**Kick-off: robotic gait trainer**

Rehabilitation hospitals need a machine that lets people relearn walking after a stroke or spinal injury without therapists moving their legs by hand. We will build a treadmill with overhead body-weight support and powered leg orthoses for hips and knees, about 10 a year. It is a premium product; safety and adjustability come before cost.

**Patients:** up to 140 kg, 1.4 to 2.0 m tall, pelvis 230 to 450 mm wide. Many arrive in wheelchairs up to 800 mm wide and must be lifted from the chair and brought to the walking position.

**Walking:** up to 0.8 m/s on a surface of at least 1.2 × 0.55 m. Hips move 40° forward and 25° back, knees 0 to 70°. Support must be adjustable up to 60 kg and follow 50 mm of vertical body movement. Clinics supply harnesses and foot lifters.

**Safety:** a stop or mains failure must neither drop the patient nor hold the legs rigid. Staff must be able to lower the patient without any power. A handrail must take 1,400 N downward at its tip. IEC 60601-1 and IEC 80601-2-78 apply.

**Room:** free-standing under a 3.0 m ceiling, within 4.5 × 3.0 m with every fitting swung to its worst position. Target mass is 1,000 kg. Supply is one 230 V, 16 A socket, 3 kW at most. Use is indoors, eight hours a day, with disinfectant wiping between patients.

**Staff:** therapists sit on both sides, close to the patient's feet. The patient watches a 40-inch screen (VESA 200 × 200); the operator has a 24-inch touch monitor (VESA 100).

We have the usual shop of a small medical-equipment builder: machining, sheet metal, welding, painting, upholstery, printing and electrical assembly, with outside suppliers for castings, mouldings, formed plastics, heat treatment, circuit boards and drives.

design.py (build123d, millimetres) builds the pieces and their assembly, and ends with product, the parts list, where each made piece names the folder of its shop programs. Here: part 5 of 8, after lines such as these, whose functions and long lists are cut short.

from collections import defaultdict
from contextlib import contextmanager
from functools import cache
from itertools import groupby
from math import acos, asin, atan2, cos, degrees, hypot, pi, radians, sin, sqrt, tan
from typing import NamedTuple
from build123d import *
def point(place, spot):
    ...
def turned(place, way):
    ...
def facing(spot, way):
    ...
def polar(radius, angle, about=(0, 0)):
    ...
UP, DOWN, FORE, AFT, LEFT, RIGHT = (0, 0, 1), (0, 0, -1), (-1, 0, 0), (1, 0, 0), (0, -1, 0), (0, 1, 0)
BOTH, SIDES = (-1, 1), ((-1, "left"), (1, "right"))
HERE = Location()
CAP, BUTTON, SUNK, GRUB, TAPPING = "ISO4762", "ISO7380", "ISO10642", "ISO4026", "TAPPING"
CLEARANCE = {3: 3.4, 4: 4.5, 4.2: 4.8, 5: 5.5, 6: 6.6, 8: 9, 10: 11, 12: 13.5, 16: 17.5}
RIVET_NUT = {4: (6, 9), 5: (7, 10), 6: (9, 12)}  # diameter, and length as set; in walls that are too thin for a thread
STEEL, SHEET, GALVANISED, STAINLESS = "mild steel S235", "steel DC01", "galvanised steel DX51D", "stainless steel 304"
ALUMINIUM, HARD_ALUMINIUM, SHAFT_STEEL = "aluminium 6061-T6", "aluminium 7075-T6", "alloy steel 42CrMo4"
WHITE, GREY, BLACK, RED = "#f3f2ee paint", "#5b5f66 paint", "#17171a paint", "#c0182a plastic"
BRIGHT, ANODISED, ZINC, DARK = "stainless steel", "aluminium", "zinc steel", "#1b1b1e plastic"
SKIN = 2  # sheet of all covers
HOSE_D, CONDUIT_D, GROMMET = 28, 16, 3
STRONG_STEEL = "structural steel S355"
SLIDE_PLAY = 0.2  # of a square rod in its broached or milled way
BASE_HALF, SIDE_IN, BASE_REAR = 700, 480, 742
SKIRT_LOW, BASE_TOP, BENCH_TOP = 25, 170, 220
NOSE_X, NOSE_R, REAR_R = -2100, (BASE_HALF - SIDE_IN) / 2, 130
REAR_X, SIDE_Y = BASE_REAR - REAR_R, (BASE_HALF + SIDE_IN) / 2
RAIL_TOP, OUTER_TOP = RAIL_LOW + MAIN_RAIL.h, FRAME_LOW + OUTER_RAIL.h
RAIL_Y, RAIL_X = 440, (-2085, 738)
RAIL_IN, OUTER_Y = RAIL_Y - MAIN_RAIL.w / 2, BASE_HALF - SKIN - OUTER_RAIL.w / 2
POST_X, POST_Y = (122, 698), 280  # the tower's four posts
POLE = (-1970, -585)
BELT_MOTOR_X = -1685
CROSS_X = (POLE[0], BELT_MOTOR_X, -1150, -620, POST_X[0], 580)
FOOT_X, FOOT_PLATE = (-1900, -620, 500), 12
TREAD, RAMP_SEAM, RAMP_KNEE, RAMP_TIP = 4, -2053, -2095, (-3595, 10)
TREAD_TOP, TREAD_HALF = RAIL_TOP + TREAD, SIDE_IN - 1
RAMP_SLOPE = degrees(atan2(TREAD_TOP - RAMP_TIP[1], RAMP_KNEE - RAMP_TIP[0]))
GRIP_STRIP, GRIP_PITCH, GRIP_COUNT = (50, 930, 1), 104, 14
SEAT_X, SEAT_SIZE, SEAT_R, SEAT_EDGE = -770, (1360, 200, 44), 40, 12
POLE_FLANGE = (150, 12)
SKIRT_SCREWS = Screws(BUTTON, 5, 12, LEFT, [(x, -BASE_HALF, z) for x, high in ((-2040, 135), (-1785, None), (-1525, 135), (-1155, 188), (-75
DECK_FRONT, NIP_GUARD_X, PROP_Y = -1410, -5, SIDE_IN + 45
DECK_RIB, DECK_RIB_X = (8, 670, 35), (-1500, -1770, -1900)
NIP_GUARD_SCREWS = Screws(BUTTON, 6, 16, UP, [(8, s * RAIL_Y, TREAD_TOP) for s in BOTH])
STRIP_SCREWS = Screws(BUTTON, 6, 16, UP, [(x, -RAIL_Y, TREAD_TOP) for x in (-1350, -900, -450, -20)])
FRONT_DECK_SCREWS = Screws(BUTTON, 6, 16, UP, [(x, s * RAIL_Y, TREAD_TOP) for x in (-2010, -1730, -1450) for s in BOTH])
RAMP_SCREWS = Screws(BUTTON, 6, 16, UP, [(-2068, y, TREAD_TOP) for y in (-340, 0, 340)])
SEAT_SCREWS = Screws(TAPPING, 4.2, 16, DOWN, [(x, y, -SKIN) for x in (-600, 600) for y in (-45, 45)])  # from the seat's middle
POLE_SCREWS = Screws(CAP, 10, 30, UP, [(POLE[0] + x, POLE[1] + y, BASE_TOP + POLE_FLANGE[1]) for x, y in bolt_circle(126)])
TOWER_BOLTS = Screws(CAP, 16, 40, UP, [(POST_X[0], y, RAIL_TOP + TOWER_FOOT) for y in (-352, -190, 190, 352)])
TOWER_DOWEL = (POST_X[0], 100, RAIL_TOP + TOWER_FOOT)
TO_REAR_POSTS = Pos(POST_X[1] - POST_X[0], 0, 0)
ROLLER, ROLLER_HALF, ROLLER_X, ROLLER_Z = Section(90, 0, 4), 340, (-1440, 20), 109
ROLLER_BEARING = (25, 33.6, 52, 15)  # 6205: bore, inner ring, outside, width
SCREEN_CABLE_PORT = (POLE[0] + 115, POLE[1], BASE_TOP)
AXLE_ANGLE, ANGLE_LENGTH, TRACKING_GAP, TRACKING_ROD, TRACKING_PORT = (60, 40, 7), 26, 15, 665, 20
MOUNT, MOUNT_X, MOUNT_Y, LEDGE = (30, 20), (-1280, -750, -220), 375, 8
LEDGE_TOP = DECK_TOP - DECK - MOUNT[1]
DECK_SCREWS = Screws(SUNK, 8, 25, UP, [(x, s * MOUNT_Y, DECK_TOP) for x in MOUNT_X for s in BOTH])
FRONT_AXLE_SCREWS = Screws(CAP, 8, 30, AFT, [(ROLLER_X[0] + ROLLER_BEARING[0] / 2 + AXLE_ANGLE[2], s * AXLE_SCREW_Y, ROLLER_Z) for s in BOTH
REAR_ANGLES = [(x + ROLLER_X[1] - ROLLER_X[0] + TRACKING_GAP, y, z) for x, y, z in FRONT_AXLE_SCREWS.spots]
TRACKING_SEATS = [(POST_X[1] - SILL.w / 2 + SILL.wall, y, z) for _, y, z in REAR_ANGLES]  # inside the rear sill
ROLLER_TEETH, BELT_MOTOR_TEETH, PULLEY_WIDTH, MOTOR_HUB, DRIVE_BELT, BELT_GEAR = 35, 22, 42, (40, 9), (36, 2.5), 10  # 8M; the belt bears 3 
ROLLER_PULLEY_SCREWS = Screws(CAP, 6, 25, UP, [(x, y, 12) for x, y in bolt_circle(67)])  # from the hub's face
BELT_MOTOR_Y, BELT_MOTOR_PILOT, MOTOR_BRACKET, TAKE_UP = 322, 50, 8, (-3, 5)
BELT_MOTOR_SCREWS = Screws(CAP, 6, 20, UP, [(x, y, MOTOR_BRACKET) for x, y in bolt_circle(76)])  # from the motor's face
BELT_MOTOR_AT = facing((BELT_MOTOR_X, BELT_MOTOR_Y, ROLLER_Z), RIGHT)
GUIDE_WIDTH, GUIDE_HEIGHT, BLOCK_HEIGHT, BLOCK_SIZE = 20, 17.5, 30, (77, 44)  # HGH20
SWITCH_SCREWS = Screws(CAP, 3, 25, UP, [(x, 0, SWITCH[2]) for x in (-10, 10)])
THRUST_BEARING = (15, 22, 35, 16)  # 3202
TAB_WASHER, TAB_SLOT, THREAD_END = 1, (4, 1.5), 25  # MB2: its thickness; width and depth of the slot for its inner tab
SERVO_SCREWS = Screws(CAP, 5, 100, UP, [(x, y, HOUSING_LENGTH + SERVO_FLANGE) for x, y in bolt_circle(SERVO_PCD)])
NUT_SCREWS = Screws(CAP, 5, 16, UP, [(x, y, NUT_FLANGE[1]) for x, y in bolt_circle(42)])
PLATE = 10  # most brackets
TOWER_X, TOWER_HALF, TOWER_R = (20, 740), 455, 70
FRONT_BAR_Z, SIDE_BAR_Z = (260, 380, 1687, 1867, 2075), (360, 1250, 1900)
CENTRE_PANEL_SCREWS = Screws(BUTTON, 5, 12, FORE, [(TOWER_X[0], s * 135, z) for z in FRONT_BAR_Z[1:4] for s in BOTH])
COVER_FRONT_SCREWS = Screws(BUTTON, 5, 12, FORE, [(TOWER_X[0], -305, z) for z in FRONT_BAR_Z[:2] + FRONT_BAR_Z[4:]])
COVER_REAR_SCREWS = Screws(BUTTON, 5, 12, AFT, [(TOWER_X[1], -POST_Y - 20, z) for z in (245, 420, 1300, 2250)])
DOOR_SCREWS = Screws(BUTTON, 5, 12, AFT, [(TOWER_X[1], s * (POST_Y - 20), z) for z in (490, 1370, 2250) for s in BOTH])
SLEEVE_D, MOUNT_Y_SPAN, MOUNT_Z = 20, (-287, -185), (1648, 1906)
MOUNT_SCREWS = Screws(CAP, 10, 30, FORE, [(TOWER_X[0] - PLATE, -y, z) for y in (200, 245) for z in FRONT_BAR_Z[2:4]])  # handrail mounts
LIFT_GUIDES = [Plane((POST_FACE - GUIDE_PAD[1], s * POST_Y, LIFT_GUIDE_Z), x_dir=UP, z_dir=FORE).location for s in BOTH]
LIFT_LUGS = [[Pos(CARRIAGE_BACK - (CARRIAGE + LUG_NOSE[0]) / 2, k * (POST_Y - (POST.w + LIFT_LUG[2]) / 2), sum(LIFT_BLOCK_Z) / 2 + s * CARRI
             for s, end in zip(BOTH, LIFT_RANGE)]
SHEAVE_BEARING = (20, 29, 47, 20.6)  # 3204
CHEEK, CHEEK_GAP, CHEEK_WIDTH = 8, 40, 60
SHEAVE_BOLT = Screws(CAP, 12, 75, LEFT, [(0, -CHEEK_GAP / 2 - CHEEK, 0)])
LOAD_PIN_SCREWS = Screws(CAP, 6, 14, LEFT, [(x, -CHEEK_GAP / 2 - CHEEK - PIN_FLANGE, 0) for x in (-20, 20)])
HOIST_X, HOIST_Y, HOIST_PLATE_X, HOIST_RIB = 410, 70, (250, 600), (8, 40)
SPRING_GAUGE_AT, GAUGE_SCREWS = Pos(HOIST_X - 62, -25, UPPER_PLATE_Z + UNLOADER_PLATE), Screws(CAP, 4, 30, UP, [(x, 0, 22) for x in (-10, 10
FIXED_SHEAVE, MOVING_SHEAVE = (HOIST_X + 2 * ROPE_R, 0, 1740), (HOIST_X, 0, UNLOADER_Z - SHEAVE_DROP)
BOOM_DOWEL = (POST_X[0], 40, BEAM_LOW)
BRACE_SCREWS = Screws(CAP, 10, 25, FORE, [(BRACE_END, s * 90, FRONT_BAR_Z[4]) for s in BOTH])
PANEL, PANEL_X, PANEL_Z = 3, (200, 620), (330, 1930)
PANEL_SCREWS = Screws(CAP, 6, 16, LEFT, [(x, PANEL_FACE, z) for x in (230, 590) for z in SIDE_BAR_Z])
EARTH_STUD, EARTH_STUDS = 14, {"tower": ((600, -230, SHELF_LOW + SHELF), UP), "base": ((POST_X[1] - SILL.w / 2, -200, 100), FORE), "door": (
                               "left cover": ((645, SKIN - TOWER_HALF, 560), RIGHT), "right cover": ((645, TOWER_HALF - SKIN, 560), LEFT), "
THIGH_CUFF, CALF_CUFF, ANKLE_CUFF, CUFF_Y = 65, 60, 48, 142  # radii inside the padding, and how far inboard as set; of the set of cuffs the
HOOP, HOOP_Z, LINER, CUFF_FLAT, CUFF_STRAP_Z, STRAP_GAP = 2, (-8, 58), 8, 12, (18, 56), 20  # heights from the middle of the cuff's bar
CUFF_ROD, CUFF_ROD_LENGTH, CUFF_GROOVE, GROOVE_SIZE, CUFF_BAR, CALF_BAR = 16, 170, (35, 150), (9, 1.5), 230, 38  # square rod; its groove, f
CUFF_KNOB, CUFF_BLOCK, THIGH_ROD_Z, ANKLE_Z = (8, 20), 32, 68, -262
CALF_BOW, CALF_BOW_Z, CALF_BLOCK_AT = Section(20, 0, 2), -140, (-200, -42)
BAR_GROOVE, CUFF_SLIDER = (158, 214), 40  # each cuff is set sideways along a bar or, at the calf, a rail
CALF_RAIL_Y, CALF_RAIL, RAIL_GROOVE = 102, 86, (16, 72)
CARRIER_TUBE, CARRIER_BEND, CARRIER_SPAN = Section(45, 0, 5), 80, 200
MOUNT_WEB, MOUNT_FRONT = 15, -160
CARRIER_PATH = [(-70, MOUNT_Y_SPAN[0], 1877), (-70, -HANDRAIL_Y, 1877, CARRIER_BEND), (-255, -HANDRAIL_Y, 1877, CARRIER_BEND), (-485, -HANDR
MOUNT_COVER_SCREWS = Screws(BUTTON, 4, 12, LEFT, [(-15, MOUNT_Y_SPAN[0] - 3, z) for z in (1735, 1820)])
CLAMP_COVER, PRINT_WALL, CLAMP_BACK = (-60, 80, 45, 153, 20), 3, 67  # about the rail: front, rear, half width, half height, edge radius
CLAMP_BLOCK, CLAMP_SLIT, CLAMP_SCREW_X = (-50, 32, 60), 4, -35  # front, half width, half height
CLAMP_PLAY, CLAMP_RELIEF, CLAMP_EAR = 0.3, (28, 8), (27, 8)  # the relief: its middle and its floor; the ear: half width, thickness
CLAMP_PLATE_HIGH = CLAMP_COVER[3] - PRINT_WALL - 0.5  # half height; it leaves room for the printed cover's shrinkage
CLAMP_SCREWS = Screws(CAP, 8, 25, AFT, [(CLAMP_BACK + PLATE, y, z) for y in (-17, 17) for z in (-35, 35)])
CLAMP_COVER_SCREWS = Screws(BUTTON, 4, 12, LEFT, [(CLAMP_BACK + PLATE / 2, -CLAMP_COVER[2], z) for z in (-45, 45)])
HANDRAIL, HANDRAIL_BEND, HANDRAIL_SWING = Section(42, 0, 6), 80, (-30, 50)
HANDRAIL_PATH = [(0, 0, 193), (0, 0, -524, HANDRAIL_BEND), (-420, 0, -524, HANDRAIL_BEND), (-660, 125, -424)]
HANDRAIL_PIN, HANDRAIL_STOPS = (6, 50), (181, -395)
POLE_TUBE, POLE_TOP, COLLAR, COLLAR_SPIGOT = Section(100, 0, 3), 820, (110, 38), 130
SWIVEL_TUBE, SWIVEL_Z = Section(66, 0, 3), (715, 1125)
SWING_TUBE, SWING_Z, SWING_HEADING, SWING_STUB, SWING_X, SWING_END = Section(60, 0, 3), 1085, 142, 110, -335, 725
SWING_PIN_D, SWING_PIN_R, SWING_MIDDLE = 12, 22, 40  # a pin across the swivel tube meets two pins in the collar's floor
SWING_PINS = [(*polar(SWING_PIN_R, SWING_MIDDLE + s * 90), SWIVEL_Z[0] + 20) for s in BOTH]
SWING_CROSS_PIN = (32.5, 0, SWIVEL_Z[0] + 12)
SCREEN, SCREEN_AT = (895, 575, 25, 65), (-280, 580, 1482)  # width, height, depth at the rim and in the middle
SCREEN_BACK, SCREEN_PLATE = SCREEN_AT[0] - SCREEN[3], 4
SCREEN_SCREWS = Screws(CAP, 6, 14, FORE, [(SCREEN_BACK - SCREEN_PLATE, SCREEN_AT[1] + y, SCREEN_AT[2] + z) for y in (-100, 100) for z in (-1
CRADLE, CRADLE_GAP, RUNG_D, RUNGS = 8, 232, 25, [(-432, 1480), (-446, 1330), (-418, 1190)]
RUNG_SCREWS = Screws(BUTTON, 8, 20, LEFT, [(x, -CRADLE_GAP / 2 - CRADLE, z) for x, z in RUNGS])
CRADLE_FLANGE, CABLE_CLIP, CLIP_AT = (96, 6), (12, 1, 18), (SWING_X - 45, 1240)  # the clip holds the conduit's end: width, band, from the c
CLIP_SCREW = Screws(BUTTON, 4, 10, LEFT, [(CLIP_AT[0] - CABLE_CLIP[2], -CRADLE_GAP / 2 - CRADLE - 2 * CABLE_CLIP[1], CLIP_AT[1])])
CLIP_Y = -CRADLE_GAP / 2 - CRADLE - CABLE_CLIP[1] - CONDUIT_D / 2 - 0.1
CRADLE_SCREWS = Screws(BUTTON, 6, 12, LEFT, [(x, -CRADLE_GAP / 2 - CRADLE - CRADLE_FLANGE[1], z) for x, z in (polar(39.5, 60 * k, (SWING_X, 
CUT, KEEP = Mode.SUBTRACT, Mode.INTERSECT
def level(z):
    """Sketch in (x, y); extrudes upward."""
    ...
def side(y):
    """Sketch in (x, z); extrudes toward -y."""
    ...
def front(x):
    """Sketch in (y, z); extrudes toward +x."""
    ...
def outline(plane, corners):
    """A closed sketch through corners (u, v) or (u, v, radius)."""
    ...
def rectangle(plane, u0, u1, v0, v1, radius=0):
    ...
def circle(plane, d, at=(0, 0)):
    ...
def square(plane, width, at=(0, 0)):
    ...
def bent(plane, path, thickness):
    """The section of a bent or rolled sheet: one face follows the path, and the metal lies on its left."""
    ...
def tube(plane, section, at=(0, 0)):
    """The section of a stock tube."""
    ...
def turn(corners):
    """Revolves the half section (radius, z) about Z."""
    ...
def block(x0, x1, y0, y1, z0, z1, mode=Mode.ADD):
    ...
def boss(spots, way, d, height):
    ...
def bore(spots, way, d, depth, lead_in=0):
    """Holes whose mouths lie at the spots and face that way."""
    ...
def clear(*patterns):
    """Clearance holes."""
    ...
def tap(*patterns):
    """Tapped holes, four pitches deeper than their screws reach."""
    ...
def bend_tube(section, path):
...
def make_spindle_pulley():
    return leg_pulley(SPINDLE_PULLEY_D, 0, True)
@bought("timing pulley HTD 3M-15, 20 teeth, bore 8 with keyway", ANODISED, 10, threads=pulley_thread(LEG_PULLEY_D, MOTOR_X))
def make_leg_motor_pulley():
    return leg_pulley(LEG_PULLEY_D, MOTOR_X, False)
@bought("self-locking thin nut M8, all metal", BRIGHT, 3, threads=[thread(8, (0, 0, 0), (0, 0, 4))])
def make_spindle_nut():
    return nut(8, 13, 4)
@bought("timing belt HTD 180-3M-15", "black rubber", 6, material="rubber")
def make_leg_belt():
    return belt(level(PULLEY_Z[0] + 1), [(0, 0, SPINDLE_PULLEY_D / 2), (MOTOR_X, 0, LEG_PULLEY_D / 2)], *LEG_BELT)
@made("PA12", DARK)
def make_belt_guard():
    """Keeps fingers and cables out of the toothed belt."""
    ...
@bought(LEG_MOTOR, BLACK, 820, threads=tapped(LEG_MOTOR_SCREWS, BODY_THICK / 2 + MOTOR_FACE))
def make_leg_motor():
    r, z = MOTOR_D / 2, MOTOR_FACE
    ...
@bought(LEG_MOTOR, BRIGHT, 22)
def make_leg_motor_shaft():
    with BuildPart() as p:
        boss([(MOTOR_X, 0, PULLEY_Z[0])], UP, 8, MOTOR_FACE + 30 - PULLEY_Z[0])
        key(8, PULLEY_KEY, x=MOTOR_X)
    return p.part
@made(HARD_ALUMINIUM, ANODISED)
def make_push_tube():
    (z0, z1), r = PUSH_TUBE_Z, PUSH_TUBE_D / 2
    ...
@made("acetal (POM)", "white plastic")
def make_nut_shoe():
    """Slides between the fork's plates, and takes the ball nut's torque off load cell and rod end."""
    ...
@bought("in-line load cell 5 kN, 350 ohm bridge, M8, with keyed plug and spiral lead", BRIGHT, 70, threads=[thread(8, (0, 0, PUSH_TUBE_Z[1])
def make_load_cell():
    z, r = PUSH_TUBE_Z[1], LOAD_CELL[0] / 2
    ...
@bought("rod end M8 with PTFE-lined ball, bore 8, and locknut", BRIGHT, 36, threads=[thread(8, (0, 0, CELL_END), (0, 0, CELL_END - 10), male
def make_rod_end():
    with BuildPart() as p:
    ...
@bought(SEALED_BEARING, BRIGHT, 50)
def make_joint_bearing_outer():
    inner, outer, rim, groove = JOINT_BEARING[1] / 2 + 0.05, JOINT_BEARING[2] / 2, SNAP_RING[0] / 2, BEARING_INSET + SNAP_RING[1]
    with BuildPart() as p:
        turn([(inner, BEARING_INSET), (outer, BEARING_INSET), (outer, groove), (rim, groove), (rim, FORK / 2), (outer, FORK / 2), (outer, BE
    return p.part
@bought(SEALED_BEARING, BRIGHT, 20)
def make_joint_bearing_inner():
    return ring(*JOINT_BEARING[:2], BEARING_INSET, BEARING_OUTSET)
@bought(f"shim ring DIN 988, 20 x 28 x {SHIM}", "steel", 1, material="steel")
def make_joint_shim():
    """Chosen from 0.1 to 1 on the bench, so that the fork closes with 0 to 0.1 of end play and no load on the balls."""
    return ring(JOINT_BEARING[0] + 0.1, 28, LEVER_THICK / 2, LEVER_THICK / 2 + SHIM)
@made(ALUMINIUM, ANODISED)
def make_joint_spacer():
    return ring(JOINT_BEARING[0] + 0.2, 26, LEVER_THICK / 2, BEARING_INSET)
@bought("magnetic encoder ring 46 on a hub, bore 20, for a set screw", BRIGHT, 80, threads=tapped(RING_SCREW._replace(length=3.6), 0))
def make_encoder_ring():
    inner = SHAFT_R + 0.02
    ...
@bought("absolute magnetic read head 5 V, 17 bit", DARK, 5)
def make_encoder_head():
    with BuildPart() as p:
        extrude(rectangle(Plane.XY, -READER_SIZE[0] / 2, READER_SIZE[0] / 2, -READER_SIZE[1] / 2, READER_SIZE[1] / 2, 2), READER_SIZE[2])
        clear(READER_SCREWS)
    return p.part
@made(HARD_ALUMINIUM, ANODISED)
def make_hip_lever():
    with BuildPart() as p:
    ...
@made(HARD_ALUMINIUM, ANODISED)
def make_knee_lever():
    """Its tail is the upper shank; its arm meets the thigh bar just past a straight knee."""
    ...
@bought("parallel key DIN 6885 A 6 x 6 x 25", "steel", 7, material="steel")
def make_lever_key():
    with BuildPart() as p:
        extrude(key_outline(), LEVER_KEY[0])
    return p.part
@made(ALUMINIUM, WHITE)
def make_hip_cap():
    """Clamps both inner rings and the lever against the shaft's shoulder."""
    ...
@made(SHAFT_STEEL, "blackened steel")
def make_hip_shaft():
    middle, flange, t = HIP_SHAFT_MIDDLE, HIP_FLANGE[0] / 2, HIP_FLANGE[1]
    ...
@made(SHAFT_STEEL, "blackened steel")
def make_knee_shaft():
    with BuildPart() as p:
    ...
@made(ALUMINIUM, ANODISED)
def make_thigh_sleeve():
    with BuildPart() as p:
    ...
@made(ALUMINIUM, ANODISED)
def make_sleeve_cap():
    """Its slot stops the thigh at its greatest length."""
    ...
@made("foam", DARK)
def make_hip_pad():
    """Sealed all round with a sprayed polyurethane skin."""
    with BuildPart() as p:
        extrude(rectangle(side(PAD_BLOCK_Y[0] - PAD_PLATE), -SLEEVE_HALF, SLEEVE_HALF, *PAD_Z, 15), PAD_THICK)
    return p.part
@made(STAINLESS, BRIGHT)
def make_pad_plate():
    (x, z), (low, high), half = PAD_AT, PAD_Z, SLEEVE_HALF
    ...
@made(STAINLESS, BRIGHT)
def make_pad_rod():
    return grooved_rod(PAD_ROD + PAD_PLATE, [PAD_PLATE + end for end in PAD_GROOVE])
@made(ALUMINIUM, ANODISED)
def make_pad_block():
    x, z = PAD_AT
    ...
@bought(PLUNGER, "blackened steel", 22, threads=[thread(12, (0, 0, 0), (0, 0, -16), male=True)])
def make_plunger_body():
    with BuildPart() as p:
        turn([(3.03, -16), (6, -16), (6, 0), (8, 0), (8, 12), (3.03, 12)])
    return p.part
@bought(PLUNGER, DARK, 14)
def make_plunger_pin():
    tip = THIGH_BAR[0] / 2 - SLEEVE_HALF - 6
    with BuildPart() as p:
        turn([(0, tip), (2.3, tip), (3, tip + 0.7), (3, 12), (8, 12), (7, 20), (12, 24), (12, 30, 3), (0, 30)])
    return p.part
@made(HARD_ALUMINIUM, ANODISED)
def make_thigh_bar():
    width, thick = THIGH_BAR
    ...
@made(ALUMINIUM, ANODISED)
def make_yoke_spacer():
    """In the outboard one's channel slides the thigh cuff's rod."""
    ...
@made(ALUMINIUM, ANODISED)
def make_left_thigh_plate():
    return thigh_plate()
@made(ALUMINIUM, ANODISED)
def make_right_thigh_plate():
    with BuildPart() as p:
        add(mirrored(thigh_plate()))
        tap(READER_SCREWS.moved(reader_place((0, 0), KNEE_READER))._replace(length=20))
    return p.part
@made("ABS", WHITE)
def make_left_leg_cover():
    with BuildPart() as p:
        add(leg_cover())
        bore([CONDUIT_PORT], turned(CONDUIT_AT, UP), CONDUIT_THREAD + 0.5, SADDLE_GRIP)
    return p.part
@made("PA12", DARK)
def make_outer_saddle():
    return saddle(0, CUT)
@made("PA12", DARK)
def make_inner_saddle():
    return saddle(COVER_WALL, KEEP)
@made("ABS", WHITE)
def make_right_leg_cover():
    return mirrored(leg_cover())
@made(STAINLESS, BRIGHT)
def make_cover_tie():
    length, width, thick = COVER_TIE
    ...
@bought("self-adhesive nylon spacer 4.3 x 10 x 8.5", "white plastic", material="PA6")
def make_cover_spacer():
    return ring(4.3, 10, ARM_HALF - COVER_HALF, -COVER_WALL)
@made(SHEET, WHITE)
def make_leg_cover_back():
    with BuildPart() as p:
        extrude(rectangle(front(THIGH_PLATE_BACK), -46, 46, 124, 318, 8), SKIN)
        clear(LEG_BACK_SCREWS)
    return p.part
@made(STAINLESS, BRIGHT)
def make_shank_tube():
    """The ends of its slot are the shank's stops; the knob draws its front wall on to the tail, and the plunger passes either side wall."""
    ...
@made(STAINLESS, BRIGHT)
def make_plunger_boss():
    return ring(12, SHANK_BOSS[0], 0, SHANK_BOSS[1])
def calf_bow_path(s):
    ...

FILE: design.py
@made(STAINLESS, BRIGHT)
def make_left_calf_bow():
    with BuildPart() as p:
        bend_tube(CALF_BOW, calf_bow_path(-1))
    return p.part


@made(STAINLESS, BRIGHT)
def make_right_calf_bow():
    return mirrored(make_left_calf_bow())


def cuff_block(length):
    """A rod slides through it along x, under a knob."""
    with BuildPart() as p:
        Box(length, CUFF_BLOCK, CUFF_BLOCK)
        extrude(square(front(-length / 2), CUFF_ROD + SLIDE_PLAY), length, mode=CUT)
        bore([(0, 0, CUFF_BLOCK / 2)], UP, CUFF_KNOB[0], CUFF_BLOCK / 2)
    return p.part


@made(STAINLESS, BRIGHT)
def make_ankle_block():
    return cuff_block(CUFF_BLOCK)

@made(STAINLESS, BRIGHT)
def make_cuff_slider():
    return cuff_block(CUFF_SLIDER)


@made(STAINLESS, BRIGHT)
def make_calf_block():
    """It slides sideways on the bow's rail; below that the cuff's rod slides through it, with a knob on either side."""
    half = CUFF_BLOCK / 2
    with BuildPart() as p:
        block(-half, half, -half, half, -CUFF_BLOCK - half, half)
        extrude(square(side(half), CUFF_ROD + SLIDE_PLAY), CUFF_BLOCK, mode=CUT)
        extrude(square(front(-half), CUFF_ROD + SLIDE_PLAY, (0, -CUFF_BLOCK)), CUFF_BLOCK, mode=CUT)
        for z, way in ((0, UP), (-CUFF_BLOCK, DOWN), (-CUFF_BLOCK, LEFT), (-CUFF_BLOCK, RIGHT)):
            bore([Vector(0, 0, z) + Vector(way) * half], way, CUFF_KNOB[0], half)
    return p.part


@bought("eye bolt M8 x 7, stainless steel", BRIGHT, 25, threads=[thread(8, (0, 0, 0), (0, 0, -7), male=True)])
def make_lifter_eye():
    """The patient's foot lifter hooks into it."""
    with BuildPart() as p:
        turn([(0, -7), (4, -7), (4, 0), (8, 0), (8, 6), (0, 6)])
        with Locations(facing((0, 0, 15), RIGHT)):
            Torus(10, 3)
    return p.part


def grooved_rod(length, groove):
    """Square, so that nothing turns on it; the ends of its groove are its stops. It runs from its root toward -x."""
    width, depth = GROOVE_SIZE
    with BuildPart() as p:
        extrude(square(front(0), CUFF_ROD), -length)
        extrude(rectangle(level(CUFF_ROD / 2), -groove[1], -groove[0], -width / 2, width / 2, width / 2), -depth, mode=CUT)
    return p.part


@made(STAINLESS, BRIGHT)
def make_cuff_rod():
    return grooved_rod(CUFF_ROD_LENGTH, CUFF_GROOVE)


@made(STAINLESS, BRIGHT)
def make_cuff_bar():
    return grooved_rod(CUFF_BAR, BAR_GROOVE)


@made(STAINLESS, BRIGHT)
def make_calf_rail():
    return grooved_rod(CALF_RAIL, RAIL_GROOVE)


@made(STAINLESS, BRIGHT)
def make_calf_bar():
    with BuildPart() as p:
        extrude(square(Plane.XY, CUFF_ROD), CALF_BAR)
    return p.part


def cuff_shell(r, thickness):
    """Open toward -x; r is its outer radius."""
    with BuildPart() as p:
        extrude(bent(level(HOOP_Z[0]), [(-10, -r), (r, -r, r - CUFF_FLAT), (r, r, r - CUFF_FLAT), (-10, r)], thickness), HOOP_Z[1] - HOOP_Z[0])
    return p.part


def cuff_hoop(r):
    return cuff_shell(r + LINER + HOOP, HOOP)


def cuff_liner(r):
    """Sealed all round with a sprayed polyurethane skin."""
    return cuff_shell(r + LINER, LINER)


def cuff_strap(r):
    """Webbing with a polyurethane coat; it goes all round hoop and leg, so that only its buckle carries the pull."""
    out, nose = r + LINER + HOOP + SKIN, r + SKIN
    half = [(-nose, -STRAP_GAP / 2), (-nose, -out, nose - 20), (out, -out, out - CUFF_FLAT)]
    with BuildPart() as p:
        extrude(bent(level(CUFF_STRAP_Z[0]), half + [(x, -y, *radius) for x, y, *radius in half[::-1]], SKIN), CUFF_STRAP_Z[1] - CUFF_STRAP_Z[0])
    return p.part


@bought("side-release buckle 38, 1.5 kN, with ladder lock", DARK, 18, material="acetal (POM)")
def make_cuff_buckle():
    """Closed; about the strap's inner face."""
    low, high = CUFF_STRAP_Z
    with BuildPart() as p:
        extrude(rectangle(front(2), -24, 24, low - 4, high + 4, 4), -10)
        for z in (low - 4, high + 1):
            block(-8, -3, -7, 7, z, z + 3, CUT)  # where the fingers release it
        for s in BOTH:
            block(-SKIN, 0, s * STRAP_GAP / 2, s * 24, low, high, CUT)
    return p.part


@made(STAINLESS, BRIGHT)
def make_thigh_hoop():
    return cuff_hoop(THIGH_CUFF)


@made(STAINLESS, BRIGHT)
def make_calf_hoop():
    return cuff_hoop(CALF_CUFF)


@made(STAINLESS, BRIGHT)
def make_shank_hoop():
    return cuff_hoop(ANKLE_CUFF)


@made("foam", DARK)
def make_thigh_liner():
    return cuff_liner(THIGH_CUFF)


@made("foam", DARK)
def make_calf_liner():
    return cuff_liner(CALF_CUFF)


@made("foam", DARK)
def make_shank_liner():
    return cuff_liner(ANKLE_CUFF)


@made("fabric", DARK)
def make_thigh_strap():
    return cuff_strap(THIGH_CUFF)


@made("fabric", DARK)
def make_calf_strap():
    return cuff_strap(CALF_CUFF)


@made("fabric", DARK)
def make_shank_strap():
    return cuff_strap(ANKLE_CUFF)


# ---------------------------------------------------------------- handrails


@made(STEEL, WHITE)
def make_mount_plate():
    with BuildPart() as p:
        extrude(rectangle(front(TOWER_X[0] + SKIN), *MOUNT_Y_SPAN, *MOUNT_Z, 4), -PLATE - SKIN)
        clear(MOUNT_SCREWS)
    return p.part


@made(STRONG_STEEL, WHITE)
def make_mount_web():
    back = TOWER_X[0] - PLATE
    with BuildPart() as p:
        extrude(outline(side(MOUNT_Y_SPAN[0] + MOUNT_WEB), [(back, MOUNT_Z[0] + 3), (back, MOUNT_Z[1] - 3), (-115, MOUNT_Z[1] - 3, 20), (-115, MOUNT_Z[0] + 3, 20)]), MOUNT_WEB)
        tap(MOUNT_COVER_SCREWS._replace(length=20))
    return p.part


@made(STRONG_STEEL, WHITE)
def make_left_carrier_tube():
    with BuildPart() as p:
        bend_tube(CARRIER_TUBE, CARRIER_PATH)
    return p.part


@made(STRONG_STEEL, WHITE)
def make_right_carrier_tube():
    return mirrored(make_left_carrier_tube())


def rounded_cup(x0, x1, y0, y1, z0, z1, radius, edge):
    """A printed cover, open toward +x."""
    for wall, mode in ((0, Mode.ADD), (PRINT_WALL, CUT)):
        cup = Solid.extrude(rectangle(front(x0 + wall), y0 + wall, y1 - wall, z0 + wall, z1 - wall, radius - wall), (x1 - x0 - wall, 0, 0))
        add(cup.fillet(edge - wall, cup.faces().sort_by(Axis.X)[0].edges()), mode=mode)


@made("PA12", WHITE)
def make_left_mount_cover():
    outer, (x, _, z) = MOUNT_Y_SPAN[0] - PRINT_WALL, CARRIER_PATH[0]
    r = CARRIER_TUBE.w / 2 + 1
    with BuildPart() as p:
        rounded_cup(MOUNT_FRONT, TOWER_X[0] - 1, outer, MOUNT_Y_SPAN[1] + PRINT_WALL + 1, MOUNT_Z[0] - 18, MOUNT_Z[1] + 18, 20, 18)
        extrude([rectangle(side(outer + 10), x - r, 60, z - drop - r, z - drop + r, r) for drop in (0, CARRIER_SPAN)], 10, mode=CUT)
        clear(MOUNT_COVER_SCREWS)
    return p.part


@made("PA12", WHITE)
def make_right_mount_cover():
    return mirrored(make_left_mount_cover())


@made(STEEL, WHITE)
def make_clamp_plate():
    _, _, half, _, radius = CLAMP_COVER
    half, high = half - PRINT_WALL - 0.2, CLAMP_PLATE_HIGH
    with BuildPart() as p:
        extrude(rectangle(front(CLAMP_BACK), -half, half, -high, high, radius - PRINT_WALL), PLATE)
        bore([(CLAMP_BACK, 0, s * CARRIER_SPAN / 2) for s in BOTH], FORE, CARRIER_TUBE.w + 0.4, PLATE)
        clear(CLAMP_SCREWS)
        tap(*CLAMP_COVER_SCREWS.both_sides())
    return p.part


@made(STEEL, WHITE)
def make_clamp_ear():
    """Takes the handrail's stop pin under the cover"""
    (half, thick), top = CLAMP_EAR, CLAMP_PLATE_HIGH
    with BuildPart() as p:
        extrude(outline(level(top), [(CLAMP_BACK, -half), (CLAMP_BACK, half), (-30, half, 20), (-30, -half, 20)]), -thick)
        bore([(0, 0, top)], UP, HANDRAIL.w + 1.5, thick)
    return p.part


@made(ALUMINIUM, ANODISED)
def make_clamp_block():
    """The lever draws its slit shut on the handrail; a relief behind the bore leaves one jaw on a thin hinge"""
    nose, half, high = CLAMP_BLOCK
    with BuildPart() as p:
        extrude(rectangle(level(-high), nose, CLAMP_BACK, -half, half), 2 * high)
        bore([(0, 0, high)], UP, HANDRAIL.w + CLAMP_PLAY, 2 * high)
        block(nose, 0, -CLAMP_SLIT / 2, CLAMP_SLIT / 2, -high, high, CUT)
        block(CLAMP_RELIEF[0] - CLAMP_SLIT / 2, CLAMP_RELIEF[0] + CLAMP_SLIT / 2, -half, CLAMP_RELIEF[1], -high, high, CUT)
        bore([(CLAMP_SCREW_X, -half, 0)], LEFT, CLEARANCE[8], half)
        bore([(CLAMP_SCREW_X, half, 0)], RIGHT, 8, half)
        tap(CLAMP_SCREWS)
    return p.part


@made("PA12", WHITE)
def make_clamp_cover():
    nose, rear, half, high, radius = CLAMP_COVER
    with BuildPart() as p:
        rounded_cup(nose, rear, -half, half, -high, high, radius, radius - 4)
        bore([(0, 0, high)], UP, HANDRAIL.w + 1.5, 2 * high)
        bore([(CLAMP_SCREW_X, -half, 0)], LEFT, 20, 10)
        clear(*CLAMP_COVER_SCREWS.both_sides())
    return p.part


@bought("adjustable clamp lever 95, stud M8 x 50", DARK, 120, threads=[thread(8, (0, 0, 0), (0, 0, -50), male=True)])
def make_clamp_lever():
    with BuildPart() as p:
        turn([(0, -50), (4, -50), (4, 0), (9, 0), (9, 22), (12, 22), (12, 46, 4), (0, 46)])
        loft([rectangle(front(x), -w, w, z - h, z + h, 3) for x, w, z, h in ((0, 9, 36, 7), (45, 7, 41, 5), (95, 6, 50, 4))])
    return p.part


@made(STRONG_STEEL, BLACK)
def make_left_handrail():
    with BuildPart() as p:
        bend_tube(HANDRAIL, HANDRAIL_PATH)
        bore([(0, -HANDRAIL.w / 2, z) for z in HANDRAIL_STOPS], LEFT, tight(HANDRAIL_PIN[0]), HANDRAIL.w)
    return p.part


@made(STRONG_STEEL, BLACK)
def make_right_handrail():
    return mirrored(make_left_handrail())


@bought("soft tube plug for 42 x 6", DARK, 8, material="TPE")
def make_handrail_plug():
    return tube_plug(HANDRAIL)


@bought("soft tube plug for 60 x 3", "white plastic", 18, material="TPE")
def make_swing_arm_plug():
    return tube_plug(SWING_TUBE)


STOP_BOX = "emergency stop station, two NC contacts, with tube clamp 42"


@bought(STOP_BOX, "#4a4c50 plastic", 170)
def make_stop_box():
    r = HANDRAIL.w / 2
    with BuildPart() as p:
        extrude(rectangle(level(r + 4), -32, 32, -32, 32, 6), 46)
        extrude(bent(front(-20), [(-r, -14), (-r, r, r), (r, r, r), (r, -14)], 5), 40)
        bore([(0, 0, r + 50)], UP, 22, 10)
        bore([(0, 0, r + 46)], UP, 26, 6)
    return p.part


@bought(STOP_BOX, RED, 30)
def make_stop_mushroom():
    top = HANDRAIL.w / 2 + 50
    with BuildPart() as p:
        turn([(0, top - 10), (13, top - 10), (13, top - 4), (11, top - 4), (11, top + 12), (30, top + 12), (30, top + 36, 18), (0, top + 40)])
    return p.part


# ---------------------------------------------------------------- screen


@made(STEEL, WHITE)
def make_pole_flange():
    with BuildPart() as p:
        extrude(circle(level(BASE_TOP), POLE_FLANGE[0]) - circle(level(BASE_TOP), 60), POLE_FLANGE[1])
        clear(POLE_SCREWS.moved(Pos(-POLE[0], -POLE[1], 0)))
    return p.part


@made(STEEL, WHITE)
def make_pole_tube():
    with BuildPart() as p:
        extrude(tube(level(BASE_TOP + POLE_FLANGE[1]), POLE_TUBE), POLE_TOP - BASE_TOP - POLE_FLANGE[1])
    return p.part


@made(ALUMINIUM, "polished aluminium")
def make_pole_collar():
    """The swivel tube stands and turns in it."""
    spigot, inner, r, top, low = POLE_TUBE.w / 2 - POLE_TUBE.wall - 0.1, SWIVEL_TUBE.w / 2 + 0.3, COLLAR[0] / 2, POLE_TOP + COLLAR[1], POLE_TOP - COLLAR_SPIGOT
    with BuildPart() as p:
        turn([(0, low), (spigot - 1, low), (spigot, low + 1), (spigot, POLE_TOP), (r, POLE_TOP), (r, top - 14), (r - 10, top), (inner + 0.5, top), (inner, top - 0.5), (inner, SWIVEL_Z[0]), (0, SWIVEL_Z[0])])
        bore([(x, y, low) for x, y, _ in SWING_PINS], DOWN, tight(SWING_PIN_D), SWIVEL_Z[0] - low)
    return p.part


@made(STEEL, WHITE)
def make_swivel_tube():
    with BuildPart() as p:
        extrude(tube(level(SWIVEL_Z[0]), SWIVEL_TUBE), SWIVEL_Z[1] - SWIVEL_Z[0])
        bore([(SWIVEL_TUBE.w / 2, 0, SWING_CROSS_PIN[2])], AFT, tight(SWING_PIN_D), SWIVEL_TUBE.w)
    return p.part


@made(ALUMINIUM, "polished aluminium")
def make_pole_cap():
    spigot, r, z = SWIVEL_TUBE.w / 2 - SWIVEL_TUBE.wall - 0.05, SWIVEL_TUBE.w / 2, SWIVEL_Z[1]
    with BuildPart() as p:
        turn([(0, z - 12), (spigot - 1, z - 12), (spigot, z - 11), (spigot, z), (r, z), (r, z + 10), (20, z + 22), (14, z + 22), (14, z + 32, 5), (0, z + 32)])
    return p.part


@made(STEEL, WHITE)
def make_swing_stub():
    """Coped to the swivel tube."""
    with BuildPart() as p:
        extrude(tube(front(15), SWING_TUBE), SWING_STUB - 15)
        bore([(0, 0, SWING_TUBE.w)], UP, SWIVEL_TUBE.w, 2 * SWING_TUBE.w)
    return p.part


SWING_PATH = [(*polar(SWING_STUB, SWING_HEADING), SWING_Z), (SWING_X, SWING_X * tan(radians(SWING_HEADING)), SWING_Z, 180), (SWING_X, SWING_END, SWING_Z)]


@made(STEEL, WHITE)
def make_swing_arm():
    with BuildPart() as p:
        bend_tube(SWING_TUBE, SWING_PATH)
    return p.part


@made(STEEL, WHITE)
def make_cradle_side():
    face = SCREEN_BACK - SCREEN_PLATE
    with BuildPart() as p:
        extrude(outline(side(-CRADLE_GAP / 2), [(face, 1625, 4), (-405, 1625, 15), (-468, 1500, 250), (-468, 1250, 300), (-388, 1030, 45), (-285, 1030, 45), (-285, 1130, 20), (face, 1165, 20)]), CRADLE)
        bore([(SWING_X, -CRADLE_GAP / 2, SWING_Z)], RIGHT, SWING_TUBE.w + 0.4, CRADLE)
        clear(RUNG_SCREWS)
        tap(CRADLE_SCREWS, CLIP_SCREW)
    return p.part


@bought(f"P-clip for {CONDUIT_D} mm, stainless band {CABLE_CLIP[0]} wide", BRIGHT, 6)
def make_cable_clip():
    (width, band, reach), (x, z), r, face = CABLE_CLIP, CLIP_AT, CONDUIT_D / 2 + 0.1, -CRADLE_GAP / 2 - CRADLE
    with BuildPart() as p:
        boss([(x, CLIP_Y, z - width / 2)], UP, 2 * (r + band), width)
        block(x - reach - width / 2, x, face - 2 * band, face, z - width / 2, z + width / 2)
        bore([(x, CLIP_Y, z + width / 2)], UP, 2 * r, width)
        clear(CLIP_SCREW)
    return p.part


@made(STEEL, WHITE)
def make_cradle_flange():
    """One is welded to the arm; the other steadies the cradle's far side."""
    face, (d, thick) = side(-CRADLE_GAP / 2 - CRADLE), CRADLE_FLANGE
    with BuildPart() as p:
        extrude(circle(face, d, (SWING_X, SWING_Z)) - circle(face, SWING_TUBE.w + 0.4, (SWING_X, SWING_Z)), thick)
        clear(CRADLE_SCREWS)
    return p.part


@made(ALUMINIUM, WHITE)
def make_cradle_rung():
    with BuildPart() as p:
        extrude(circle(side(CRADLE_GAP / 2), RUNG_D), CRADLE_GAP)
        tap(*RUNG_SCREWS._replace(spots=[(0, RUNG_SCREWS.spots[0][1], 0)]).both_sides())
    return p.part


@made(STEEL, WHITE)
def make_screen_plate():
    _, y, z = SCREEN_AT
    half = CRADLE_GAP / 2 + CRADLE + 6
    with BuildPart() as p:
        extrude(rectangle(front(SCREEN_BACK), y - half, y + half, z - 130, z + 130, 8), -SCREEN_PLATE)
        clear(SCREEN_SCREWS)
    return p.part


TELEVISION = "40 inch screen 230 V 70 W, VESA 200"


@bought(TELEVISION, "#efede6 plastic", 7000, threads=tapped(SCREEN_SCREWS, SCREEN_PLATE))
def make_screen_case():
    (width, height, rim, depth), (x, y, z) = SCREEN, SCREEN_AT
    left, right, low, high = y - width / 2, y + width / 2, z - height / 2, z + height / 2
    with BuildPart() as p:
        extrude(rectangle(front(x), left, right, low, high, 6), -rim)
        loft([rectangle(front(x - rim), left + 25, right - 25, low + 12, high - 75, 25), rectangle(front(x - depth), left + 75, right - 75, low + 70, high - 115, 25)])
        extrude(outline(front(x - depth), [(left + 105, low + 125, 12), (left + 335, low + 125, 12), (left + 335, low + 215, 6), (left + 190, low + 215, 6), (left + 190, high - 145, 12), (left + 105, high - 145, 12)]), 26, mode=CUT)  # sockets
        extrude(rectangle(front(x), left + 14, right - 14, low + 30, high - 14), -3, mode=CUT)
        loft([rectangle(front(x - rim), left + 30, right - 30, low + 4, low + 100, 12), rectangle(front(x - depth + 6), left + 42, right - 42, low + 14, low + 85, 12)])  # speakers
        bore([(x - rim, left + 30 + k * (width - 60) / 4, high - 16) for k in range(5)], FORE, 8, 6)
        bore([(x - depth, y + s * (width / 2 - 42), z - 35) for s in BOTH], FORE, 12, depth - rim)
        bore([(x - depth, left + 205, z + 10), (x - depth, left + 250, low + 230), *((x - depth + 6, y + k * 290, low + 26) for k in (-1, 0, 1))], FORE, 7, 5)  # the screws of its back
        vents = [y + field * 200 + 10 * k for field in (-1, 0, 1) for k in range(-7, 8)]
        extrude([rectangle(front(x - depth), at - 2, at + 2, high - 110, high - 90) for at in vents], depth - rim - 8, mode=CUT)
        extrude([rectangle(front(x - depth + 26), left + 160, left + 168, z + up, z + up + 16) for up in range(24, 120, 24)], 6, mode=CUT)  # spare sockets
        tap(SCREEN_SCREWS)
    return p.part


@bought(TELEVISION, "#0b0d12 plastic", 1500)
def make_screen_glass():
    (width, height, _, _), (x, y, z) = SCREEN, SCREEN_AT
    with BuildPart() as p:
        extrude(rectangle(front(x - 1), y - width / 2 + 14, y + width / 2 - 14, z - height / 2 + 30, z + height / 2 - 14), -2)
    return p.part


# ---------------------------------------------------------------- where every copy sits, and the order in which it goes in

PLACES, MAKERS, BOXES = defaultdict(list), {}, {}
BODIES, JOINS, STEPS = defaultdict(list, frame=[]), [], [[]]
JOINTS, STOPS, LOOPS, COUPLES, DRIVES, SPRINGS, CABLES = [], [], [], [], [], [], []
STATE = {"origin": HERE, "body": "frame"}
ACTUATORS = {}
CUFFS_APART = {}  # every cuff at its outermost: so they pass each other at every width, with the legs side by side
SCREW_NAMES = {CAP: "Cap screw", BUTTON: "Button screw", SUNK: "Countersunk screw", GRUB: "Set screw", TAPPING: "Tapping screw"}


@contextmanager
def within(place=HERE, body=None):
    """What follows is placed from this origin, on this body."""
    before = dict(STATE)
    STATE.update(origin=before["origin"] * place, body=body or before["body"])
    yield
    STATE.update(before)


def there(spot):
    return list(point(STATE["origin"], spot))


def toward(way):
    return list(turned(STATE["origin"], way))


def step(copies, way, travel):
    """One step of the order. way: where it comes from; a list of moves; or the word for what is formed in place."""
    if isinstance(way, str):
        STEPS[-1].append({"put": copies, "in_place": way})
    elif isinstance(way, list):
        STEPS[-1].append({"put": copies, "path": [toward(move) for move in way]})
    else:
        STEPS[-1].append({"put": copies, "from": toward(way), "travel": travel} if STEPS[-1] else {"put": copies})


@contextmanager
def group(name, way=UP, travel=300, place=HERE, body=None):
    """What follows is built on a bench, and goes in as one."""
    with within(place, body):
        STEPS.append([])
        yield
        steps = STEPS.pop()
    STEPS[-1].append({"group": name, "steps": steps})
    step(["@" + name], way, travel)


def touching(a, b):
    return all(p <= Q + 0.3 and q <= P + 0.3 for p, P, q, Q in zip(BOXES[a].min, BOXES[a].max, BOXES[b].min, BOXES[b].max))


def copy_of(make, place, body=None):
    place = STATE["origin"] * place
    PLACES[make.piece].append(place)
    MAKERS[make.piece] = make
    name = f"{make.piece}-{len(PLACES[make.piece])}"
    BODIES[body or STATE["body"]].append(name)
    BOXES[name] = make().moved(place).bounding_box(optimal=False)
    return name


def named(piece):
    return [f"{piece}-{k + 1}" for k in range(len(PLACES[piece]))]


def join(copies, **joins):
    JOINS.extend([a, b, kind] for kind, others in joins.items() for a in copies for b in others if touching(a, b))


def put(make, *places, way=UP, travel=120, body=None, **joins):
    """Copies of a piece, each joined (weld=, press=, glue= ...) to those named copies that it touches."""
    copies = [copy_of(make, place, body) for place in places or [HERE]]
    for batch in ([copies] if STEPS[-1] else [copies[:1], copies[1:]]):
        if batch:
            step(list(batch), way, travel)
    join(copies, **joins)
    return copies


def put_unit(fixed, moving, place, on, way=UP, travel=120, body=None, **joins):
    """A bought unit of two parts; the moving one goes with the body on."""
    copies = [copy_of(fixed, place, body), copy_of(moving, place, on)]
    step(copies, way, travel)
    join(copies[:1], **joins)
    return copies

def standard(name, bought_as, function, *sizes, finish=None):
    def make():
        return function(*sizes)
    make.piece, make.call = name, (function.__name__, sizes)
    PIECES[name] = {"bought": bought_as, **({"finish": finish} if finish else {})}
    return make


def screw(*patterns, then=()):
    copies = []
    for s in patterns:
        size = f"{'' if s.kind == TAPPING else 'M'}{s.d:g}x{s.length:g}"
        make = standard(f"{SCREW_NAMES[s.kind]} {size}", f"{s.kind} {size}", make_screw, s.kind, s.d, s.length)
        copies += put(make, *(facing(spot, s.way) for spot in s.spots), way=[Vector(s.way) * (s.length + 4), *then] if then else s.way, travel=s.length + 4)
    return copies


def set_rivet_nuts(walls, grip, *patterns):
    """For screws that pass through grip before they reach these walls."""
    for s in patterns:
        make = {4: make_small_rivet_nut, 5: make_rivet_nut, 6: make_large_rivet_nut}[s.d]
        put(make, *(facing(Vector(spot) - Vector(s.way) * grip, s.way) for spot in s.spots), way=s.way, travel=RIVET_NUT[s.d][1] + 2, crimp=walls)


def dowel(d, length, spots, way, travel=None, hardened=False, **joins):
    """Dowels that end at the spots and come from that way."""
    if hardened:
        make = standard(f"Hardened dowel {d}x{length}", f"hardened steel dowel pin {d} m6 x {length}, ISO 8734", make_dowel, d, length, finish="steel")
    else:
        make = standard(f"Dowel {d}x{length}", f"ISO2338 {d}x{length}", make_dowel, d, length)
    return put(make, *(facing(spot, way) * Pos(0, 0, -length) for spot in spots), way=way, travel=travel or length + 4, **joins)


def joint(name, kind, on, at, axis, span=None, moves=None, **more):
    JOINTS.append({"name": name, "type": kind, "on": on, "moves": moves or name, "at": there(at), "axis": toward(axis), **({"range": list(span)} if span else {}), **more})


def stop(name, at, *between):
    STOPS.append({"joint": name, "at": at, "between": list(between)})


def couple(follows, drive, between, **more):
    COUPLES.append({"follows": follows, "drive": drive, **({"between": list(between)} if between else {}), **more})


def drive(name, motor, rated, peak, speed, brake=False, turns_with=None):
    DRIVES.append({"joint": name, "by": list(motor), "rated": round(rated), "peak": round(peak), "speed": round(speed), "brake": brake, **({"with": turns_with} if turns_with else {})})


def and_across(y):
    """A piece drawn at -y, and its copy at +y."""
    return HERE, Pos(0, 2 * y, 0)


def weld_earth_stud(name, on):
    put(make_earth_stud, facing(*EARTH_STUDS[name]), way=EARTH_STUDS[name][1], travel=20, weld=on)


def build_base():
    with group("base frame"):
        cross = put(make_cross_tube, *(Pos(x, 0, 0) for x in CROSS_X))
        rails = put(make_main_rail, *and_across(RAIL_Y), weld=cross)
        outer = put(make_left_outer_rail, way=LEFT, weld=cross) + put(make_right_outer_rail, way=RIGHT, weld=cross)
        bench = put(make_left_bench_rail, weld=outer) + put(make_right_bench_rail, weld=outer)
        front_sill = put(make_front_sill, weld=rails)
        sills = put(make_tower_sill, HERE, TO_REAR_POSTS, weld=rails)
        pads = put(make_sill_pad, HERE, TO_REAR_POSTS, weld=sills)
        weld_earth_stud("base", sills)
        put(make_foot_plate, *(Pos(x, s * OUTER_Y, 0) for x in FOOT_X for s in BOTH), way=DOWN, weld=outer)
        put(make_pole_pad, weld=put(make_pole_prop, weld=cross) + outer)
        put(make_seat_prop, *(Pos(x, s * PROP_Y, 0) for x in CROSS_X[2:4] for s in BOTH), weld=cross)
        put(make_axle_angle, *(Pos(*spot) * TURNED_ROUND for spot in FRONT_AXLE_SCREWS.spots + REAR_ANGLES), weld=rails)
        put(make_deck_ledge, *(Pos(x, s * MOUNT_Y, 0) for x in MOUNT_X for s in BOTH), weld=rails)
        put(make_motor_bracket, weld=cross)
        put(make_levelling_foot, *(Pos(x, s * OUTER_Y, 0) for x in FOOT_X for s in BOTH), way=DOWN)
    set_rivet_nuts(outer + bench, SKIN, *SKIRT_SCREWS.both_sides())
    set_rivet_nuts(rails + front_sill, TREAD, *STRIP_SCREWS.both_sides(), NIP_GUARD_SCREWS, FRONT_DECK_SCREWS, RAMP_SCREWS)
    dowel(12, 30, [TOWER_DOWEL, point(TO_REAR_POSTS, TOWER_DOWEL)], UP, press=pads)
    put(make_deck_mount, *(Pos(x, s * MOUNT_Y, LEDGE_TOP) for x in MOUNT_X for s in BOTH))


def build_roller(name, x):
    with group(name, LEFT, 900, Pos(x, 0, ROLLER_Z) * Rot(-90, 0, 0), name):
        shell = put(make_roller_tube)
        axle = put(make_roller_axle, travel=900, body="frame")
        for end in (HERE, Rot(180, 0, 0)):
            with within(end * Pos(0, 0, ROLLER_HALF)):
                hub = put(make_roller_hub, glue=shell)
                rings = put_unit(make_roller_bearing_outer, make_roller_bearing_inner, Pos(0, 0, -ROLLER_BEARING[3]), "frame", press=hub)
                join(rings[1:], press=axle)
    joint(name, "hinge", "frame", (x, 0, ROLLER_Z), RIGHT)
    return shell[0]


def build_treadmill():
    """It goes in under the finished tower, as it does when the belt is changed."""
    with within(BELT_MOTOR_AT):
        with group("belt motor", [(0, 0, -60), turned(BELT_MOTOR_AT.inverse(), (0, 0, 200))]):
            motor = put_unit(make_belt_motor, make_belt_motor_shaft, HERE, "belt motor")
        with within(Pos(0, 0, ROLLER_HALF - BELT_MOTOR_Y), "belt motor"):
            small = put(make_belt_motor_pulley, way=turned(BELT_MOTOR_AT.inverse(), UP), travel=150)
            STEPS[-1][-1]["aside"] = {copy: toward((0, 0, -45)) for copy in motor}  # the pulley is larger than the bracket's opening: the motor is drawn back for it
            screw(MOTOR_PULLEY_SCREW)
        for x, y, z in BELT_MOTOR_SCREWS.spots:
            screw(BELT_MOTOR_SCREWS._replace(spots=[(x, y, z)]), then=[turned(BELT_MOTOR_AT.inverse(), way) for way in ((point(BELT_MOTOR_AT, (x, y, z))[0] - BELT_MOTOR_X, 0, 0), (0, 0, 150))])
        joint("belt motor", "hinge", "frame", (0, 0, 0), UP)
    with group("treadmill", [(-90, 0, 0), (0, 0, 300)]):
        walking = put(make_walking_belt)
        front_roller, rear_roller = build_roller("belt", ROLLER_X[0]), build_roller("rear roller", ROLLER_X[1])
        put(make_running_deck, way=LEFT, travel=900)
        with within(Pos(ROLLER_X[0], ROLLER_HALF, ROLLER_Z) * Rot(-90, 0, 0), "belt"):
            large = put(make_roller_pulley)
            screw(ROLLER_PULLEY_SCREWS)
    screw(DECK_SCREWS, FRONT_AXLE_SCREWS)
    for (_, name), seat in zip(SIDES, TRACKING_SEATS):
        with group(f"{name} tracking rod", AFT, 760, facing(seat, AFT)):
            rod = put(make_tracking_rod, Pos(0, 0, TRACKING_ROD + ROLLER_X[1] - ROLLER_BEARING[0] / 2 - seat[0]))
            put(make_tracking_washer, travel=20)
            put(make_tracking_nut, Pos(0, 0, 1.6), travel=20, glue=rod)
    couple("belt motor", "belt", small + large, belt=put(make_drive_belt, way="wound")[0])  # endless, and slipped on with the motor slack
    couple("rear roller", "belt", [rear_roller, front_roller], belt=walking[0])
    ratio = BELT_GEAR * ROLLER_TEETH / BELT_MOTOR_TEETH  # 3000 rpm give 3.3 km/h
    drive("belt", motor, 3.5 * ratio * 0.9, 10.5 * ratio * 0.9, 3000 * 6 / ratio)


def cover_base():
    upside_down = Pos(0, 0, SKIRT_LOW + BASE_TOP) * Rot(180, 0, 0)
    for s, name, make_top in ((-1, "left", make_left_side_top), (1, "right", make_right_side_top)):
        with group(f"{name} side cover"):
            top = put(make_top)
            skirt = put(make_side_skirt, and_across(BASE_HALF - SKIN / 2)[s > 0], way=DOWN, travel=220, weld=top)
            wall = put(make_inner_wall, and_across(SIDE_IN + SKIN / 2)[s > 0], way=DOWN, weld=top)
            put(make_nose_skirt, Pos(NOSE_X, s * SIDE_Y, 0), way=FORE, weld=top + skirt + wall)
            if s < 0:
                put(make_conduit_grommet, Pos(*SCREEN_CABLE_PORT), travel=10, snap=top)
            put(make_rear_skirt, upside_down if s > 0 else HERE, way=AFT, travel=160, weld=top + skirt)
            with group(f"{name} seat", place=Pos(SEAT_X, s * SIDE_Y, BENCH_TOP)):
                board = put(make_seat_board)
                put(make_seat_foam, glue=board)
                put(make_seat_cover, glue=board)
            screw(SEAT_SCREWS.moved(Pos(SEAT_X, s * SIDE_Y, BENCH_TOP)))
    screw(*SKIRT_SCREWS.both_sides())


def lay_decks():
    put(make_nip_guard, way=[(-100, 0, 0), (0, 0, 120)])
    put(make_side_strip, HERE, Pos(0, 0, 2 * RAIL_TOP + TREAD) * Rot(180, 0, 0))
    with group("front deck"):
        deck = put(make_front_deck)
        put(make_deck_rib, *(Pos(x, 0, 0) for x in DECK_RIB_X), way=DOWN, weld=deck)
    with group("ramp"):
        ramp = put(make_ramp)
        put(make_ramp_rib, *(Pos(0, s * (TREAD_HALF - TREAD / 2), 0) for s in (-1, 0, 1)), way=DOWN, weld=ramp)
        put(make_grip_strip, *(Pos(RAMP_TIP[0], 0, RAMP_TIP[1]) * Rot(0, -RAMP_SLOPE, 0) * Pos(12 + k * GRIP_PITCH, 0, 0) for k in range(GRIP_COUNT)), glue=ramp)
    screw(*STRIP_SCREWS.both_sides(), NIP_GUARD_SCREWS, FRONT_DECK_SCREWS, RAMP_SCREWS)


def hang_cheeks(centre, plate, make_cheek=make_sheave_cheek):
    put(make_cheek, *(Pos(*centre) * Pos(0, s * (CHEEK_GAP + CHEEK) / 2, 0) for s in BOTH), way=DOWN, travel=30, weld=plate)


def build_sheave(name, centre, on, measures=False):
    with within(Pos(*centre), on):
        with group(name, DOWN, 110, Rot(-90, 0, 0)):
            wheel = put(make_sheave, body=name)
            put_unit(make_sheave_bearing_outer, make_sheave_bearing_inner, Pos(0, 0, -SHEAVE_BEARING[3] / 2), on, body=name, press=wheel)
            for place, way in ((HERE, UP), (Rot(180, 0, 0), DOWN)):
                put(make_load_pin_spacer if measures else make_sheave_stub, place, way=way)
        if measures:
            put(make_rope_load_pin, way=LEFT, travel=65)
            screw(LOAD_PIN_SCREWS)
        else:
            screw(SHEAVE_BOLT)
            put(make_sheave_nut, facing((0, CHEEK_GAP / 2 + CHEEK, 0), RIGHT), way=RIGHT, travel=24)
        joint(name, "hinge", on, (0, 0, 0), RIGHT)


def lay_guide(place, make_rail, length, blocks):
    """A rail with its blocks, given as (place along it, body, the end that it slides on from)."""
    with within(place):
        put(make_rail, travel=60)
        screw(guide_screws(length))
        for at, body, end in blocks:
            put(make_guide_block, Pos(at, 0, 0), way=(end, 0, 0), travel=(length - at if end > 0 else at) + BLOCK_SIZE[0] / 2 + 2, body=body)


def fit_switches(*places):
    for place in places:
        with within(place):
            put(make_limit_switch, travel=40)
            screw(SWITCH_SCREWS)


def fit_gauge(make_gauge, place):
    with within(place):
        put(make_gauge)
        screw(GAUGE_SCREWS)


def fit_nut(make_nut, place, screws=NUT_SCREWS):
    with within(place):
        copies = put(make_nut, travel=45)
        screw(screws)
    return copies


def build_screw_drive(name, place, make_spindle, make_motor, make_shaft, lead, nut_copy, way, travel, then=()):
    """The screw that moves the slide of that name, with its bearing, coupling and motor."""
    turning = f"{name} screw"
    with within(place):
        spindle = put(make_spindle, way=way, travel=travel, body=turning)
        put_unit(make_thrust_bearing_outer, make_thrust_bearing_inner, HERE, turning, travel=50)
        put(make_tab_washer, Pos(0, 0, THRUST_BEARING[3]), travel=30, body=turning)
        put(make_locknut, Pos(0, 0, THRUST_BEARING[3] + TAB_WASHER), travel=30, body=turning)
        with within(body=turning):
            put(make_coupling, travel=30)
            screw(COUPLING_SCREWS[0])
        put(make_screw_housing, way=[(0, 0, 70), *then])
        motor = put_unit(make_motor, make_shaft, HERE, turning, [(0, 0, 30), *then])
        screw(SERVO_SCREWS, then=then)
        with within(body=turning):
            screw(COUPLING_SCREWS[1], then=[(60, 0, 0)])
        joint(turning, "hinge", "frame", (0, 0, 0), UP)
    couple(turning, name, spindle + nut_copy, ratio=-360 / lead, unit=True)
    return motor


def screw_force(torque, lead, efficiency):
    return 2 * pi * torque * efficiency * 1000 / lead


def build_tower():
    with group("tower frame"):
        posts = []
        for name, place, make_post in (("front", HERE, make_front_post), ("rear", TO_REAR_POSTS, make_rear_post)):
            with group(f"{name} posts", AFT):
                foot = put(make_tower_foot, place)
                pair = put(make_post, *and_across(POST_Y), weld=foot)
                posts += pair + put(make_head_plate, place, weld=pair)
                if name == "front":
                    put(make_guide_pad, *LIFT_GUIDES, way=FORE, weld=pair)
                    put(make_lift_stop, *LIFT_LUGS[0], *LIFT_LUGS[1], way=FORE, weld=pair)
            if name == "front":
                about_middle = Pos(sum(POST_X), 0, 0) * Rot(0, 0, 180)
                bars = put(make_side_bar, *(Pos(0, 0, z - SIDE_BAR_Z[0]) * half for z in SIDE_BAR_Z for half in (HERE, about_middle)), way=AFT, weld=pair)
        join(pair, weld=bars)
        front_bars = put(make_front_bar, *(Pos(0, 0, z) for z in FRONT_BAR_Z[:2]), way=FORE, weld=posts)
        for z, (make_bar, screws) in zip(FRONT_BAR_Z[2:], 2 * [(make_mount_bar, MOUNT_SCREWS)] + [(make_brace_bar, BRACE_SCREWS)]):
            with group(f"bar at {z}", FORE, place=Pos(0, 0, z)):
                bar = put(make_bar)
                put(make_thread_sleeve, *(Pos(*spot) for spot in along_bar(screws)), way=FORE, weld=bar)
            join(bar, weld=posts)
            front_bars += bar
        put(make_lift_drive_plate, way=AFT, travel=40, weld=front_bars)
        shelf = put(make_shelf, weld=bars)
        plate = put(make_hoist_plate, way=AFT, travel=520, weld=shelf)
        weld_earth_stud("tower", shelf)
        put(make_hoist_rib, HERE, Pos(HOIST_PLATE_X[1] - HOIST_PLATE_X[0] - HOIST_RIB[0], 0, 0), way=RIGHT, travel=30, weld=plate)
        float_stop = put(make_float_stop, way=LEFT, weld=plate)
        put(make_tie_bar, weld=bars + plate)
        hang_cheeks(FIXED_SHEAVE, put(make_sheave_shelf, way=LEFT, weld=plate), make_load_pin_cheek)
        put(make_station_pad, way=RIGHT, weld=put(make_station_stub, way=RIGHT, weld=bars))
    screw(TOWER_BOLTS, TOWER_BOLTS.moved(TO_REAR_POSTS))
    put(make_float_buffer, way=DOWN, travel=20, glue=float_stop)
    set_rivet_nuts(front_bars + named("Rear post"), SKIN, CENTRE_PANEL_SCREWS, *COVER_FRONT_SCREWS.both_sides(), *COVER_REAR_SCREWS.both_sides(), DOOR_SCREWS)
    set_rivet_nuts(bars, PANEL, PANEL_SCREWS)
    dowel(12, 30, [BOOM_DOWEL, point(TO_REAR_POSTS, BOOM_DOWEL)], UP, press=posts)
